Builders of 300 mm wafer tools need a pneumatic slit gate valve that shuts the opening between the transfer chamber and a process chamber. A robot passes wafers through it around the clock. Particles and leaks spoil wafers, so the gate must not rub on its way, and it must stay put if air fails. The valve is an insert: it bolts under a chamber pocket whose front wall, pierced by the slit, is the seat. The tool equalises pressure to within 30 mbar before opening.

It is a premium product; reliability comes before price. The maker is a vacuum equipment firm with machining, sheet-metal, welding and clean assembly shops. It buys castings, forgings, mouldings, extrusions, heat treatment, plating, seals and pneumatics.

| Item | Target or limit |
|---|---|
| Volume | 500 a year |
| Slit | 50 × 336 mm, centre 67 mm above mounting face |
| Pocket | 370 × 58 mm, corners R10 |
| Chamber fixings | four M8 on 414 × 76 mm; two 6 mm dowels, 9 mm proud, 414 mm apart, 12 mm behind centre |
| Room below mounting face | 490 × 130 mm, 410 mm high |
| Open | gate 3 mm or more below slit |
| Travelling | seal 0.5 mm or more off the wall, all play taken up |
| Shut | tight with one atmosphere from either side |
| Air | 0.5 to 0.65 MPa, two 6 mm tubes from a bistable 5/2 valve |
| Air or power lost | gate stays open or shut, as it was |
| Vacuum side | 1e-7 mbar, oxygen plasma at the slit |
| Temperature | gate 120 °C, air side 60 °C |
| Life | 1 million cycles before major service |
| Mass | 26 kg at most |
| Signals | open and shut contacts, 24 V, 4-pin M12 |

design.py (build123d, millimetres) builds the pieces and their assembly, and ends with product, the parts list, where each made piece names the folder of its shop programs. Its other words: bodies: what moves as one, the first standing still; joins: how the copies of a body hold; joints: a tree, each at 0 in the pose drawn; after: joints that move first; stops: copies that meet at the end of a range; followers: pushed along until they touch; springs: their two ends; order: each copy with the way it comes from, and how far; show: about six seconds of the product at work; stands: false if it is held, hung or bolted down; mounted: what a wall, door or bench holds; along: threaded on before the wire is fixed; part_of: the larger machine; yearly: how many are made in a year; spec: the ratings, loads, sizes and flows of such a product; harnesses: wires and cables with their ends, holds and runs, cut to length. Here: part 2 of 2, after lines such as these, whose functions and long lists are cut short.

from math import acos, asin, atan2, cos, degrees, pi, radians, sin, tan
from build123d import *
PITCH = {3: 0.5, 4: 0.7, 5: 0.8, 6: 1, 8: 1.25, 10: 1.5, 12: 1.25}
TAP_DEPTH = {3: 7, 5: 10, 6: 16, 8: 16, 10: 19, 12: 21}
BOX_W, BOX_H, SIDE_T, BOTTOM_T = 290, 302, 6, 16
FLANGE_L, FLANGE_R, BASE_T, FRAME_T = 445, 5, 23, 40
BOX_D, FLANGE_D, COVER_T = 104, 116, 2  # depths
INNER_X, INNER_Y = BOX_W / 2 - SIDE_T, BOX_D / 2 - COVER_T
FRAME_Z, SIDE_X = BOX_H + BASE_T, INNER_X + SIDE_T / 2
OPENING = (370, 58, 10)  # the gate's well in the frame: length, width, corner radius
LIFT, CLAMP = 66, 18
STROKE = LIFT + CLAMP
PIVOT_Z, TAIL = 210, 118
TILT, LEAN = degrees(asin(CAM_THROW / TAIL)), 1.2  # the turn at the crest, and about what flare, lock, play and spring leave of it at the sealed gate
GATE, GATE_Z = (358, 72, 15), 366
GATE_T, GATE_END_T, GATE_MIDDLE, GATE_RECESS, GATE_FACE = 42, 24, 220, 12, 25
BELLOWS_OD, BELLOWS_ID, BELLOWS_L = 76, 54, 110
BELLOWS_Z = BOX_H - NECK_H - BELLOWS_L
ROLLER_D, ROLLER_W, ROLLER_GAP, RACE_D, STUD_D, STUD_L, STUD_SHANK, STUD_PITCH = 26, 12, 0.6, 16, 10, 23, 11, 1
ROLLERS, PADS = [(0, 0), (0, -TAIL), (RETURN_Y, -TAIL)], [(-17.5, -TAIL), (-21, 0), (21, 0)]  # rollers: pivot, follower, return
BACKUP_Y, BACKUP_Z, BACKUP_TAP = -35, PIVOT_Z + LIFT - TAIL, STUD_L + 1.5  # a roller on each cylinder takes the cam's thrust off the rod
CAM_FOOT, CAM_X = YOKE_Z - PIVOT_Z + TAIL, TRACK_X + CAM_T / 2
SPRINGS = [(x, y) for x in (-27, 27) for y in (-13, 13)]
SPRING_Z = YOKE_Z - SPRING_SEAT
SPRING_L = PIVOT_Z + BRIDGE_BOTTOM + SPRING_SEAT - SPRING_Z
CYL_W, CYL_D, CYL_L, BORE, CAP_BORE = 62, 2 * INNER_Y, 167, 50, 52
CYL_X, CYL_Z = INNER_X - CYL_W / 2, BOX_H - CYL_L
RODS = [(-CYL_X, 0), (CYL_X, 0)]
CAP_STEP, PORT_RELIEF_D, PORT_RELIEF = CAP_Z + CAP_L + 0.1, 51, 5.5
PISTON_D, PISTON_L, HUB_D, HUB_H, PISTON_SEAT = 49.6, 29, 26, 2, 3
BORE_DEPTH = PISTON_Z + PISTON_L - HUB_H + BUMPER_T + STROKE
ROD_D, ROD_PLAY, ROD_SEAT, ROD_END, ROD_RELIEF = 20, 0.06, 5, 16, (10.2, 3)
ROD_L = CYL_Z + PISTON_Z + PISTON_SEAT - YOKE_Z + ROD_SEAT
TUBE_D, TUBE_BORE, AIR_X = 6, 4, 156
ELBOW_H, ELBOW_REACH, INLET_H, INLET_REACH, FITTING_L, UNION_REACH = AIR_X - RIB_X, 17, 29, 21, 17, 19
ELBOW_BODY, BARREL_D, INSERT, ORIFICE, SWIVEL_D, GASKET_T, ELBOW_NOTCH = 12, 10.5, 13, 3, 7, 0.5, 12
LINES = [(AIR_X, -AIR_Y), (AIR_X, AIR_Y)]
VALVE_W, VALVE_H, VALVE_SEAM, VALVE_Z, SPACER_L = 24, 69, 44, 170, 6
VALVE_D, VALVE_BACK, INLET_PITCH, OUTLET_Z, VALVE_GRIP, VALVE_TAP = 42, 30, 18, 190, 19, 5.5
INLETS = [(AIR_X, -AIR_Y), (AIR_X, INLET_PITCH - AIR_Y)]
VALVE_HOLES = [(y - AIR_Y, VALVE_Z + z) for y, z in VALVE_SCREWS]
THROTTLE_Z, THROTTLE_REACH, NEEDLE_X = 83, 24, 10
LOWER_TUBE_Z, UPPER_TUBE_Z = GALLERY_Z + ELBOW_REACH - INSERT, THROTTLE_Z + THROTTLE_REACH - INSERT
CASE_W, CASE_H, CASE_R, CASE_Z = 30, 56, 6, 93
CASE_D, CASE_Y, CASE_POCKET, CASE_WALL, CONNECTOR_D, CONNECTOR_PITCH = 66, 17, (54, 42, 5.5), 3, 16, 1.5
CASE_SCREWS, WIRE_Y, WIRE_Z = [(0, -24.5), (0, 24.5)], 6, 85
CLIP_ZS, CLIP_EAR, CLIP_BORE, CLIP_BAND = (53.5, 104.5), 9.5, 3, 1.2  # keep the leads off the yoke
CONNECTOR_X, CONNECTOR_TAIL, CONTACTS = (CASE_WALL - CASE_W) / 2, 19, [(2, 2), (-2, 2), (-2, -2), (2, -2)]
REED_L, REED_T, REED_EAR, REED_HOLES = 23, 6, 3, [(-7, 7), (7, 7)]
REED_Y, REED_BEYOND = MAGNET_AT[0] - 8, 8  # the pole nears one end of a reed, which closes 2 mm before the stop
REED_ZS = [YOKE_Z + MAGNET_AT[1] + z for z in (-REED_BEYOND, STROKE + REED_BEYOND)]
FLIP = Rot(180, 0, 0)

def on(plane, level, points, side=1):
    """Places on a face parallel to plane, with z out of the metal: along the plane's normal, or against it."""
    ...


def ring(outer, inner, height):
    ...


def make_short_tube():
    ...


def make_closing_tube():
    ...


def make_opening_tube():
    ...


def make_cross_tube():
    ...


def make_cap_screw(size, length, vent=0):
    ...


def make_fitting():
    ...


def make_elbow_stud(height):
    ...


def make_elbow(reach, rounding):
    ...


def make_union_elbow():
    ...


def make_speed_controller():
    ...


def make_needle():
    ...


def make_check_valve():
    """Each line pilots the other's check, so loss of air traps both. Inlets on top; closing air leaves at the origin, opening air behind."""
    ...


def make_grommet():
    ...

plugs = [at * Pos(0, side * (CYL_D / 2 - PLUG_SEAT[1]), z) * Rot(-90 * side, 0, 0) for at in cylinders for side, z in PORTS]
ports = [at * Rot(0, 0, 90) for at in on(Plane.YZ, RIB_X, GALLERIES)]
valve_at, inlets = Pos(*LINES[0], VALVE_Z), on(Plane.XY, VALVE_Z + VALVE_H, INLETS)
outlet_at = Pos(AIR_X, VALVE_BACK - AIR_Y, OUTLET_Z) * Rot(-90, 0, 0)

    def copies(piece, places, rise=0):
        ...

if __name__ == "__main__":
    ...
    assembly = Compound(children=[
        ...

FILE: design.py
        *copies(make_grommet(), on(Plane.YZ, -BOX_W / 2, [(WIRE_Y, WIRE_Z)])),  # Grommet
        valve_at * make_check_valve(),  # Check valve-1
        *copies(ring(6, 3.2, SPACER_L), on(Plane.YZ, BOX_W / 2, VALVE_HOLES)),  # Spacer
        *copies(make_cap_screw(3, 30), on(Plane.YZ, BOX_W / 2, VALVE_HOLES), SPACER_L + VALVE_GRIP),  # Valve screw
        *copies(make_elbow_stud(INLET_H), inlets),  # Inlet stud
        *copies(make_elbow(INLET_REACH, 2.4), inlets, INLET_H),  # Inlet elbow
        *copies(make_fitting(), [valve_at * FLIP, outlet_at]),  # Fitting
        Pos(*LINES[1], OUTLET_Z) * make_union_elbow(),  # Union elbow-1
        *copies(make_elbow_stud(ELBOW_H), ports),  # Elbow stud
        *copies(make_elbow(ELBOW_REACH, 0.6), ports, ELBOW_H),  # Elbow
        *copies(ring(8, 5, GASKET_T), ports + inlets + [valve_at * FLIP, outlet_at] + plugs),  # Port gasket
        *copies(make_speed_controller(), on(Plane.XY, THROTTLE_Z, LINES)),  # Speed controller
        *copies(make_needle(), [at * Rot(0, 90, 0) for at in on(Plane.XY, THROTTLE_Z, LINES)], NEEDLE_X),  # Needle
        *copies(make_short_tube(), on(Plane.XY, LOWER_TUBE_Z, LINES)),  # Short tube
        outlet_at * Pos(0, 0, FITTING_L - INSERT) * make_cross_tube(),  # Cross tube-1
        Pos(*LINES[0], UPPER_TUBE_Z) * make_closing_tube(),  # Closing tube-1
        Pos(*LINES[1], UPPER_TUBE_Z) * make_opening_tube(),  # Opening tube-1
    ])


# The product
def names(piece, last, first=1):
    return [f"{piece}-{n}" for n in range(first, last + 1)]


def put(copies, way, travel):
    return {"put": [copies] if isinstance(copies, str) else copies, "from": way, "travel": travel}


def group(name, first, *steps):
    return {"group": name, "steps": [{"put": [first]}, *steps]}


def thread(male, d, pitch, start, end):
    return {"male": male, "d": d, "pitch": pitch, "from": start, "to": end}


def unit(name, material, finish, grams, *threads, **more):
    return {"bought": name, "material": material, "finish": finish, "grams": grams, "threads": list(threads), **more}


ABOVE, BELOW, LEFT, RIGHT, FRONT, BACK = [0, 0, 1], [0, 0, -1], [-1, 0, 0], [1, 0, 0], [0, -1, 0], [0, 1, 0]
GATE_BACK, GATE_UP = [0, cos(radians(LEAN)), -sin(radians(LEAN))], [0, sin(radians(LEAN)), cos(radians(LEAN))]
ORIGIN = [0, 0, 0]
M5_STUD = thread(True, 5, PITCH[5], ORIGIN, [0, 0, -4])
MADE = {
    ("aluminium 6061-T6", "aluminium"): ["Gate", "Bonnet frame", "Base plate", "Bottom plate", "Left plate", "Right plate", "Cylinder", "Piston", "Rod cap", "Transfer tube"],
    ("aluminium 6061-T6", "black anodised"): ["Connector box"],
    ("aluminium 7075-T6", "aluminium"): ["Carrier", "Yoke"],
    ("aluminium 5052-H32", "aluminium"): ["Cover"],
    ("stainless steel 316L", "stainless"): ["Stem", "Bellows flange", "Gate shim"],
    ("stainless steel 17-4PH", "stainless"): ["Bellows"],
    ("stainless steel 304", "stainless"): ["Nut strip"],
    ("stainless steel 440C", "stainless"): ["Guide rail"],
    ("case-hardening steel 16MnCr5", "blackened steel"): ["Cam finger"],
    ("steel C45", "chrome"): ["Piston rod"],
    ("spring steel", "blackened steel"): ["Spring"],
    ("acetal (POM)", "white plastic"): ["Side pad"],
    ("rubber PU", "#c89a3c plastic"): ["Bumper"],
    ("PA12", "#4a5470 plastic"): ["Short tube", "Closing tube", "Opening tube", "Cross tube"],
}
PIECES = {name: {"folder": name.lower().replace(" ", "_"), "material": material, "finish": finish} for (material, finish), some in MADE.items() for name in some}
PIECES["Piston"]["threads"] = [thread(False, 12, PITCH[12], [0, 0, PISTON_SEAT], [0, 0, TAP_DEPTH[12]])]
PIECES["Piston rod"]["threads"] = [thread(True, 12, PITCH[12], [0, 0, ROD_L + ROD_RELIEF[1]], [0, 0, ROD_L + ROD_END])]
FOLLOWER, THROTTLE = "stud cam follower KRV26, needle roller bearing, M10 x 1, C0 11 kN", "in-line speed controller, 6 mm tube, 10 bar"
ELBOW, INLET = "metal push-in elbow M5, 6 mm tube, swivelling, 10 bar", "long push-in elbow M5, 6 mm tube, swivelling, 10 bar"
PIECES |= {name: {"bought": size, "finish": "stainless"} for name, size in {
    "Bonnet screw": "ISO4762 M6x40", "Cylinder screw": "ISO4762 M6x30", "Cam screw": "ISO4762 M6x35", "Rail screw": "ISO4762 M6x16",
    "Flange screw": "ISO4762 M5x16", "Stem screw": "ISO4762 M10x60", "Rod screw": "ISO4762 M10x25", "Bottom screw": "ISO4762 M3x16",
    "Box screw": "ISO4762 M3x12", "Valve screw": "ISO4762 M3x30", "Side screw": "ISO10642 M6x16", "Cover screw": "ISO7045 M3x8",
    "Switch screw": "ISO7045 M3x10", "Clip screw": "ISO7045 M4x8", "Washer": "ISO7089 M6", "Dowel": "ISO2338 6x20", "Magnet": "MAGNET 5x3"}.items()}
PIECES |= {name: {"bought": f"ORING {size}", "material": "rubber FKM"} for name, size in {
    "Flange ring": "62x3", "Piston ring": "44x3", "Rod ring": "20x2.5", "Cap ring": "48x2", "Tube ring": "7.5x1.5"}.items()}
PIECES |= {
    "Gate seal": unit("O-ring 247.02 x 5.33, AS568-376, FFKM 70", "rubber FFKM", "#7a6a4c plastic", 35),
    "Bonnet ring": unit("O-ring 265 x 4, FKM 75", "rubber FKM", "black rubber", 20),
    "Gate screw": unit("vented socket cap screw M8 x 25, A4-80", "stainless steel 316", "stainless", 15, thread(True, 8, PITCH[8], ORIGIN, [0, 0, -25])),
    "Gate washer": unit("spring lock washer M8, DIN 7980, square section, 8.1 x 12.7 x 2", "stainless steel 316", "stainless", 1.1),
    "Spring washer": unit("spring lock washer M6, DIN 7980, square section, 6.1 x 9.9 x 1.6", "stainless steel 304", "stainless", 0.5),
    "Roller stud": unit(FOLLOWER, "bearing steel 100Cr6", "bright steel", 30, thread(True, STUD_D, STUD_PITCH, [0, 0, -STUD_SHANK], [0, 0, -STUD_L])),
    "Roller": unit(FOLLOWER, "bearing steel 100Cr6", "bright steel", 31),
    "Plug": unit("collared port plug M5, hexagon socket, 10 bar", "brass", "nickel", 1.8, M5_STUD),
    "Wear band": unit("split piston guide ring 50 x 46 x 7.8, PTFE", "PTFE", "brown plastic", 5, flexible=True),
    "Rod bush": unit("wrapped composite bush 20 x 23 x 20", "mild steel strip with sintered bronze and PTFE lining", "tin-plated steel", 15),
    "Circlip": unit("bore circlip DIN 472 53 x 2, groove 56 x 2.15", "spring steel", "blackened spring steel", 9, flexible=True),
    "Connector": unit("M12 screw-in panel socket, A-coded, 4 solder cups, 250 V 4 A", "brass, nickel plated", "nickel", 21,
                      thread(True, CONNECTOR_D, CONNECTOR_PITCH, ORIGIN, [0, 0, 4 - CONNECTOR_TAIL])),
    "Reed switch": unit("flange reed switch 23 x 14 x 6 with leads, normally open, 24 V 0.5 A", "PBT", "black plastic", 4),
    "Wire clip": unit("nylon P-clip 3 mm, 10 wide, M4, black", "PA6", "black plastic", 0.5, flexible=True),
    "Grommet": unit("rubber grommet for a 20 mm hole, 20 x 15, 3 mm panel", "rubber", "black rubber", 2, flexible=True),
    "Port gasket": unit("M5 port gasket 5 x 8 x 0.5, nylon", "PA6", "white plastic", 0.02),
    "Spacer": unit("aluminium round spacer M3 x 6, plain, outside 6", "aluminium", "aluminium", 0.3),
    "Check valve": unit("double pilot-operated check valve M5 with a manual release for each line, air, 10 bar", "aluminium", "#dcdcd2 paint", 150,
                        thread(False, 5, PITCH[5], ORIGIN, [0, 0, VALVE_TAP]),
                        thread(False, 5, PITCH[5], [0, VALVE_BACK, OUTLET_Z - VALVE_Z], [0, VALVE_BACK - VALVE_TAP, OUTLET_Z - VALVE_Z]),
                        *[thread(False, 5, PITCH[5], [0, y, VALVE_H], [0, y, VALVE_H - VALVE_TAP]) for y in (0, INLET_PITCH)]),
    "Inlet stud": unit(INLET, "brass", "nickel", 8, M5_STUD),
    "Inlet elbow": unit(INLET, "PBT", "#3c4050 plastic", 4),
    "Elbow stud": unit(ELBOW, "brass", "nickel", 3, M5_STUD),
    "Elbow": unit(ELBOW, "brass", "nickel", 18),
    "Fitting": unit("compact push-in fitting M5, 6 mm tube, straight, 10 bar", "brass", "nickel", 10, M5_STUD),
    "Union elbow": unit("push-in union elbow, 6 mm tube, 10 bar", "PBT", "#3c4050 plastic", 5),
    "Speed controller": unit(THROTTLE, "PBT", "#3c4050 plastic", 9, thread(False, 5, 0.5, [NEEDLE_X, 0, 0], [NEEDLE_X - 6, 0, 0])),
    "Needle": unit(THROTTLE, "brass", "nickel", 5, thread(True, 5, 0.5, ORIGIN, [0, 0, -6])),  # turns to set the speed; drawn set and locked
}


def cylinder_steps(n, inward):
    piston, cap, body = f"piston {n}", f"cap {n}", f"cylinder {n}"
    return [
        group(body, f"Cylinder-{n}", put(f"Port gasket-{2 * n + 5}", FRONT, 10), put(f"Plug-{2 * n - 1}", FRONT, 15),
              put(f"Port gasket-{2 * n + 6}", BACK, 10), put(f"Plug-{2 * n}", BACK, 15),
              group(piston, f"Piston-{n}", put(f"Piston rod-{n}", BELOW, 25), put([f"Piston ring-{n}", f"Bumper-{2 * n}"], ABOVE, 20),
                    put([f"Wear band-{n}", f"Bumper-{2 * n - 1}"], BELOW, 160)),
              put(f"@{piston}", BELOW, 80),
              group(cap, f"Rod cap-{n}", put(f"Rod bush-{n}", BELOW, 25), put([f"Rod ring-{n}", f"Cap ring-{n}"], ABOVE, 15)),
              put(f"@{cap}", BELOW, 140), put(f"Circlip-{n}", BELOW, 110),
              put(names("Dowel", 2 * n + 2, 2 * n + 1), inward, 15), put(f"Guide rail-{n}", inward, 15), put(names("Rail screw", 4 * n, 4 * n - 3), inward, 25),
              put([f"Roller stud-{n + 6}", f"Roller-{n + 6}"], inward, 30), put(names("Dowel", 2 * n + 6, 2 * n + 5), ABOVE, 15)),
        put(f"@{body}", BELOW, 200)]


CAM_ROLLERS = [(n, "gate", [x, y, PIVOT_Z + z]) for x, first in ((-CAM_X, 2), (CAM_X, 5)) for n, (y, z) in enumerate(ROLLERS[1:], first)]
CAM_ROLLERS += [(n, "frame", [x, BACKUP_Y, BACKUP_Z]) for x, n in ((-CAM_X, 7), (CAM_X, 8))]
LEAD_X, CUPS = REED_T / 2 - INNER_X, [CONNECTOR_X - BOX_W / 2, CASE_Y + CASE_D / 2 - CONNECTOR_TAIL, CASE_Z]
PINS = {str(n): [CUPS[0] + x, CUPS[1], CUPS[2] + z] for n, (x, z) in enumerate(CONTACTS, 1)}
VACUUM = ["Gate-1", "Gate shim-1", "Stem-1", "Bellows-1", "Bellows flange-1", "Base plate-1", "Bonnet frame-1"]
SEAL_LOAD, AIR_LOAD, PULL = 3000, 2200, round(2 * 0.48 * pi / 4 * (BORE ** 2 - ROD_D ** 2))  # newtons; both cylinders at 0.48 MPa
# Locked, with the pivot back in its flare, the cams stand 1.65 past the first touch of a seal 1.83 proud, so metal never meets the seat: 0.15 is play, 0.39 spring (7.6 kN/mm)
# and 1.11 squeeze, or 21%; one atmosphere either way makes that 17 or 24%
SEAT_Y = -OPENING[1] / 2  # the chamber's wall
product = {
    "name": "Pneumatic slit valve insert, 50 x 336",
    "yearly": 500,
    "pieces": PIECES,
    "bodies": {
        "frame": ["Base plate-1"],
        "drive": ["Yoke-1", "Magnet-1", *names("Cam screw", 4), *names("Bumper", 4),
                  *[copy for piece in ("Cam finger", "Rod screw", "Piston", "Piston rod", "Piston ring", "Wear band") for copy in names(piece, 2)]],
        "pivot": ["Roller-1", "Roller-4"],
        "inlet 1": ["Inlet elbow-1"], "inlet 2": ["Inlet elbow-2"],
        **{f"roller {n}": [f"Roller-{n}"] for n, _, _ in CAM_ROLLERS},
        "gate": ["Gate-1", "Gate seal-1", "Gate shim-1", "Stem-1", "Carrier-1", *names("Gate screw", 2), *names("Gate washer", 2),
                 *names("Stem screw", 4), *names("Dowel", 12, 11), *names("Roller stud", 6), *names("Side pad", 6)],
    },
    "joins": [
        ["Bellows-1", "Bellows flange-1", "weld"],  # a laser weld; so is the bellows' foot on the stem's lip, listed under springs
        *[[copy, "Base plate-1", "press"] for copy in names("Dowel", 2)],
        *[[copy, f"Cylinder-{n}", "press"] for n in (1, 2) for copy in names("Dowel", 2 * n + 2, 2 * n + 1) + names("Dowel", 2 * n + 6, 2 * n + 5)],
        *[[copy, "Carrier-1", "press"] for copy in names("Side pad", 6) + names("Dowel", 12, 11)],
        *[[f"Rod bush-{n}", f"Rod cap-{n}", "press"] for n in (1, 2)],  # sold oversize, drawn as fitted
        *[[copy, f"Piston-{n}", "glue"] for n in (1, 2) for copy in names("Bumper", 2 * n, 2 * n - 1)],
        ["Grommet-1", "Left plate-1", "snap"], ["Magnet-1", "Yoke-1", "glue"],
        *[[copy, nut, "glue"] for nut, some in {  # removable threadlocker on the drive, its guides and the socket
            "Stem-1": names("Stem screw", 4), "Carrier-1": names("Roller stud", 6), "Cam finger-1": names("Cam screw", 2), "Cam finger-2": names("Cam screw", 4, 3),
            "Piston rod-1": ["Piston-1", "Rod screw-1"], "Piston rod-2": ["Piston-2", "Rod screw-2"], "Connector box-1": ["Connector-1"],
            **{f"Cylinder-{n}": names("Rail screw", 4 * n, 4 * n - 3) + names("Cylinder screw", 4 * n, 4 * n - 3) + [f"Roller stud-{n + 6}"]
               for n in (1, 2)}}.items() for copy in some],
        *[[tube, fitting, "press"] for tube, *ends in (  # held by push-in collets and their lip seals
            ("Short tube-1", "Elbow-1", "Speed controller-1"), ("Short tube-2", "Elbow-2", "Speed controller-2"), ("Cross tube-1", "Fitting-2", "Union elbow-1"),
            ("Closing tube-1", "Speed controller-1", "Fitting-1"), ("Opening tube-1", "Speed controller-2", "Union elbow-1")) for fitting in ends],
    ],
    "joints": [
        {"name": "stroke", "type": "slide", "on": "frame", "moves": "drive", "at": [CYL_X, 0, CYL_Z], "axis": ABOVE, "range": [0, STROKE]},
        {"name": "lag", "type": "slide", "on": "drive", "moves": "pivot", "at": [0, 0, PIVOT_Z], "axis": ABOVE, "range": [-CLAMP, 0]},
        {"name": "tilt", "type": "hinge", "on": "pivot", "moves": "gate", "at": [0, 0, PIVOT_Z], "axis": RIGHT, "range": [0, TILT]},
        *[{"name": f"swivel {n}", "type": "hinge", "on": "frame", "moves": f"inlet {n}", "at": [*INLETS[n - 1], VALVE_Z + VALVE_H + INLET_H], "axis": ABOVE, "range": swing}
          for n, swing in ((1, [-113, 21]), (2, [-21, 106]))],
        *[{"name": f"roller {n}", "type": "hinge", "on": body, "moves": f"roller {n}", "at": at, "axis": RIGHT} for n, body, at in CAM_ROLLERS],
    ],
    "followers": [{"joint": "lag", "between": ["Roller-1", "Guide rail-1"], "toward": 1},
                  {"joint": "tilt", "between": ["Roller-2", "Cam finger-1"], "toward": -1}],  # no spring returns it: the return rollers do
    "stops": [{"joint": "stroke", "at": 0, "between": ["Bumper-1", "Rod cap-1"]},
              {"joint": "stroke", "at": STROKE, "between": ["Bumper-2", "Cylinder-1"]}],
    "springs": [{"copy": "Bellows-1", "from": ["gate", [0, 0, BELLOWS_Z]], "to": ["frame", [0, 0, BELLOWS_Z + BELLOWS_L]]},
                *[{"copy": f"Spring-{n}", "from": ["drive", [x, y, SPRING_Z]], "to": ["gate", [x, y, SPRING_Z + SPRING_L]]} for n, (x, y) in enumerate(SPRINGS, 1)]],
    "order": [
        {"put": ["Base plate-1"]}, put(names("Dowel", 2), ABOVE, 15), put("Flange ring-1", BELOW, 10),
        group("stem", "Stem-1", put("Bellows-1", ABOVE, 220), put("Bellows flange-1", ABOVE, 110)),
        put("@stem", BELOW, 100), put(names("Flange screw", 6), BELOW, 20),
        *cylinder_steps(1, RIGHT), *cylinder_steps(2, LEFT), put(names("Cylinder screw", 8), ABOVE, 40),
        group("carrier", "Carrier-1", put(names("Dowel", 12, 11), ABOVE, 80), put(names("Side pad", 3), LEFT, 10), put(names("Side pad", 6, 4), RIGHT, 10),
              *[put([f"Roller stud-{n}", f"Roller-{n}"], LEFT if n <= 3 else RIGHT, 30) for n in range(1, 7)]),
        put("@carrier", BELOW, 190), put(names("Stem screw", 4), BELOW, 90),
        {"put": ["Cam finger-1"], "path": [[-15, 0, 0], [0, -100, 0]]}, {"put": ["Cam finger-2"], "path": [[15, 0, 0], [0, -100, 0]]},
        put(names("Spring", 4), BELOW, 40), group("yoke", "Yoke-1", put("Magnet-1", LEFT, 10)), put("@yoke", BELOW, 30),
        put(names("Rod screw", 2) + names("Cam screw", 4), BELOW, 40),
        group("gate", "Gate-1", put("Gate seal-1", FRONT, 10)), put("@gate", ABOVE, 80), put("Gate shim-1", GATE_UP, 70),
        put(names("Gate washer", 2), GATE_BACK, 15), put(names("Gate screw", 2), GATE_BACK, 40),
        group("box", "Connector box-1", put("Connector-1", BACK, 25)),
        group("left side", "Left plate-1", put("Grommet-1", RIGHT, 10), put(names("Reed switch", 2) + names("Wire clip", 2), RIGHT, 10),
              put(names("Nut strip", 2) + names("Clip screw", 2), RIGHT, 15), put(names("Switch screw", 4), LEFT, 15),
              put("@box", LEFT, 20), put(names("Box screw", 2), RIGHT, 15)),
        put("@left side", LEFT, 30), put(names("Side screw", 4), LEFT, 20), put("Right plate-1", RIGHT, 20), put(names("Side screw", 8, 5), RIGHT, 20),
        *[step for n in (1, 2, 3, 4) for step in (
            group(f"riser {n}", f"Transfer tube-{n}", put(f"Tube ring-{2 * n - 1}", BELOW, 10), put(f"Tube ring-{2 * n}", ABOVE, 10)), put(f"@riser {n}", BELOW, 140))],
        group("manifold", "Bottom plate-1", put(names("Port gasket", 2), RIGHT, 10), *[put([f"Elbow stud-{n}", f"Elbow-{n}"], RIGHT, 15) for n in (1, 2)]),
        put("@manifold", BELOW, 30), put(names("Bottom screw", 4), BELOW, 25), put(names("Short tube", 2), ABOVE, 20),
        *[put([f"Speed controller-{n}", f"Needle-{n}"], ABOVE, 20) for n in (1, 2)], put(["Closing tube-1", "Opening tube-1"], ABOVE, 20),
        group("bonnet", "Bonnet frame-1", put("Bonnet ring-1", BELOW, 10), put("Bonnet ring-2", ABOVE, 10)), put("@bonnet", ABOVE, 90),
        *[put(names(piece, 8), BELOW, 41) for piece in ("Washer", "Spring washer", "Bonnet screw")],
        group("valve", "Check valve-1", put(names("Port gasket", 4, 3), ABOVE, 5), put("Port gasket-5", BELOW, 5), put("Port gasket-6", BACK, 5),
              *[put([f"Inlet stud-{n}", f"Inlet elbow-{n}"], ABOVE, 10) for n in (1, 2)], put("Fitting-1", BELOW, 10), put("Fitting-2", BACK, 10),
              put("Cross tube-1", BACK, 20), put("Union elbow-1", BACK, 20)),
        {"put": ["@valve"], "path": [[0, 0, INSERT + 2], [90, 0, 0]]}, put(names("Spacer", 2), FRONT, 50), put(names("Valve screw", 2), RIGHT, 40),
        put(names("Cover", 2), BELOW, 310), put(names("Cover screw", 4), FRONT, 15), put(names("Cover screw", 8, 5), BACK, 15),
    ],
    "show": [{"move": {"stroke": LIFT}, "seconds": 1.8}, {"move": {"stroke": STROKE}, "seconds": 1.2},
             {"move": {"stroke": LIFT}, "seconds": 1.2}, {"move": {"stroke": 0}, "seconds": 1.8}],
    "harnesses": [{
        "name": "Position switches", "after": "Switch screw-1",
        "ends": {"open": {"on": "Reed switch-1", "by": "lead", "at": [LEAD_X, REED_Y + REED_L / 2, REED_ZS[0]], "out": BACK, "row": ABOVE, "pitch": 1.5},
                 "closed": {"on": "Reed switch-2", "by": "lead", "at": [LEAD_X, REED_Y + REED_L / 2, REED_ZS[1]], "out": BACK, "row": ABOVE, "pitch": 1.5},
                 "socket": {"on": "Connector-1", "by": "solder", "at": CUPS, "out": FRONT, "pins": PINS}},
        "holds": {**{f"clip {n}": {"by": f"Wire clip-{n}", "at": [CLIP_BORE / 2 + CLIP_BAND - INNER_X, WIRE_Y, z], "along": ABOVE} for n, z in enumerate(CLIP_ZS, 1)},
                  "fork": {"at": [-BOX_W / 2, WIRE_Y, WIRE_Z], "along": LEFT}},
        "runs": [{"via": ["open", 38, "clip 1", 37, "fork"], "cover": "sleeve"}, {"via": ["closed", 25, "clip 2", 25, "fork"], "cover": "sleeve"}, ["fork", 75, "socket"]],
        "wires": [["OPEN_COM", "socket.1", "open.1", "AWG24 PTFE brown", 0.02], ["OPEN", "socket.2", "open.2", "AWG24 PTFE white", 0.02],
                  ["CLOSED_COM", "socket.3", "closed.1", "AWG24 PTFE blue", 0.02], ["CLOSED", "socket.4", "closed.2", "AWG24 PTFE black", 0.02]]}],
    "spec": {
        "size": [FLANGE_L, FLANGE_D, GATE_Z + GATE[1] / 2], "grams": 25700, "wafer": 300, "mbar": 1e-7, "bar": 6.6, "volts": 24, "watts": 0.5,
        "vacuum": VACUUM, "meets": ["O2 plasma"],
        "wetted": VACUUM + ["Gate seal-1", "Flange ring-1", *names("Bonnet ring", 2), *names("Gate screw", 2), *names("Gate washer", 2)],
        "bake_c": 120, "range_c": [15, 120],  # of the gate; the drive and its air lines bear 60
        # The slit is in the chamber's wall and the shut gate covers it
        "mates": [["Gate-1", "slit 300", [0, SEAT_Y, GATE_Z + LIFT], FRONT], ["Bonnet frame-1", "chamber pocket 370 x 58", [0, 0, FRAME_Z + FRAME_T], ABOVE]],
        "work": [{"drive": "stroke", "by": "fluid", "out": "tilt", "travel": TILT, "newtons": SEAL_LOAD * (GATE_Z - PIVOT_Z), "rated": PULL}],
        "loads": [{"on": "Gate-1", "newtons": SEAL_LOAD + AIR_LOAD, "way": BACK, "at": [0, -GATE_FACE, GATE_Z]}, {"in": "Cylinder-1", "bar": 6.6}],
        "flows": [{"of": "air", "bar": 6.6, "in": [AIR_X + INLET_REACH - 2, y, VALVE_Z + VALVE_H + INLET_H], "out": [x, side * (BORE / 2 - 3), CYL_Z + z], "bore": 2.5}
                  for x, _ in RODS for (_, y), side, z in zip(INLETS, (-1, 1), (CAP_STEP + 1.5, BORE_DEPTH - 1.5))],
    },
    "stands": False, "mounted": ["Bonnet frame-1", "Base plate-1"], "part_of": "wafer transfer chamber",
}
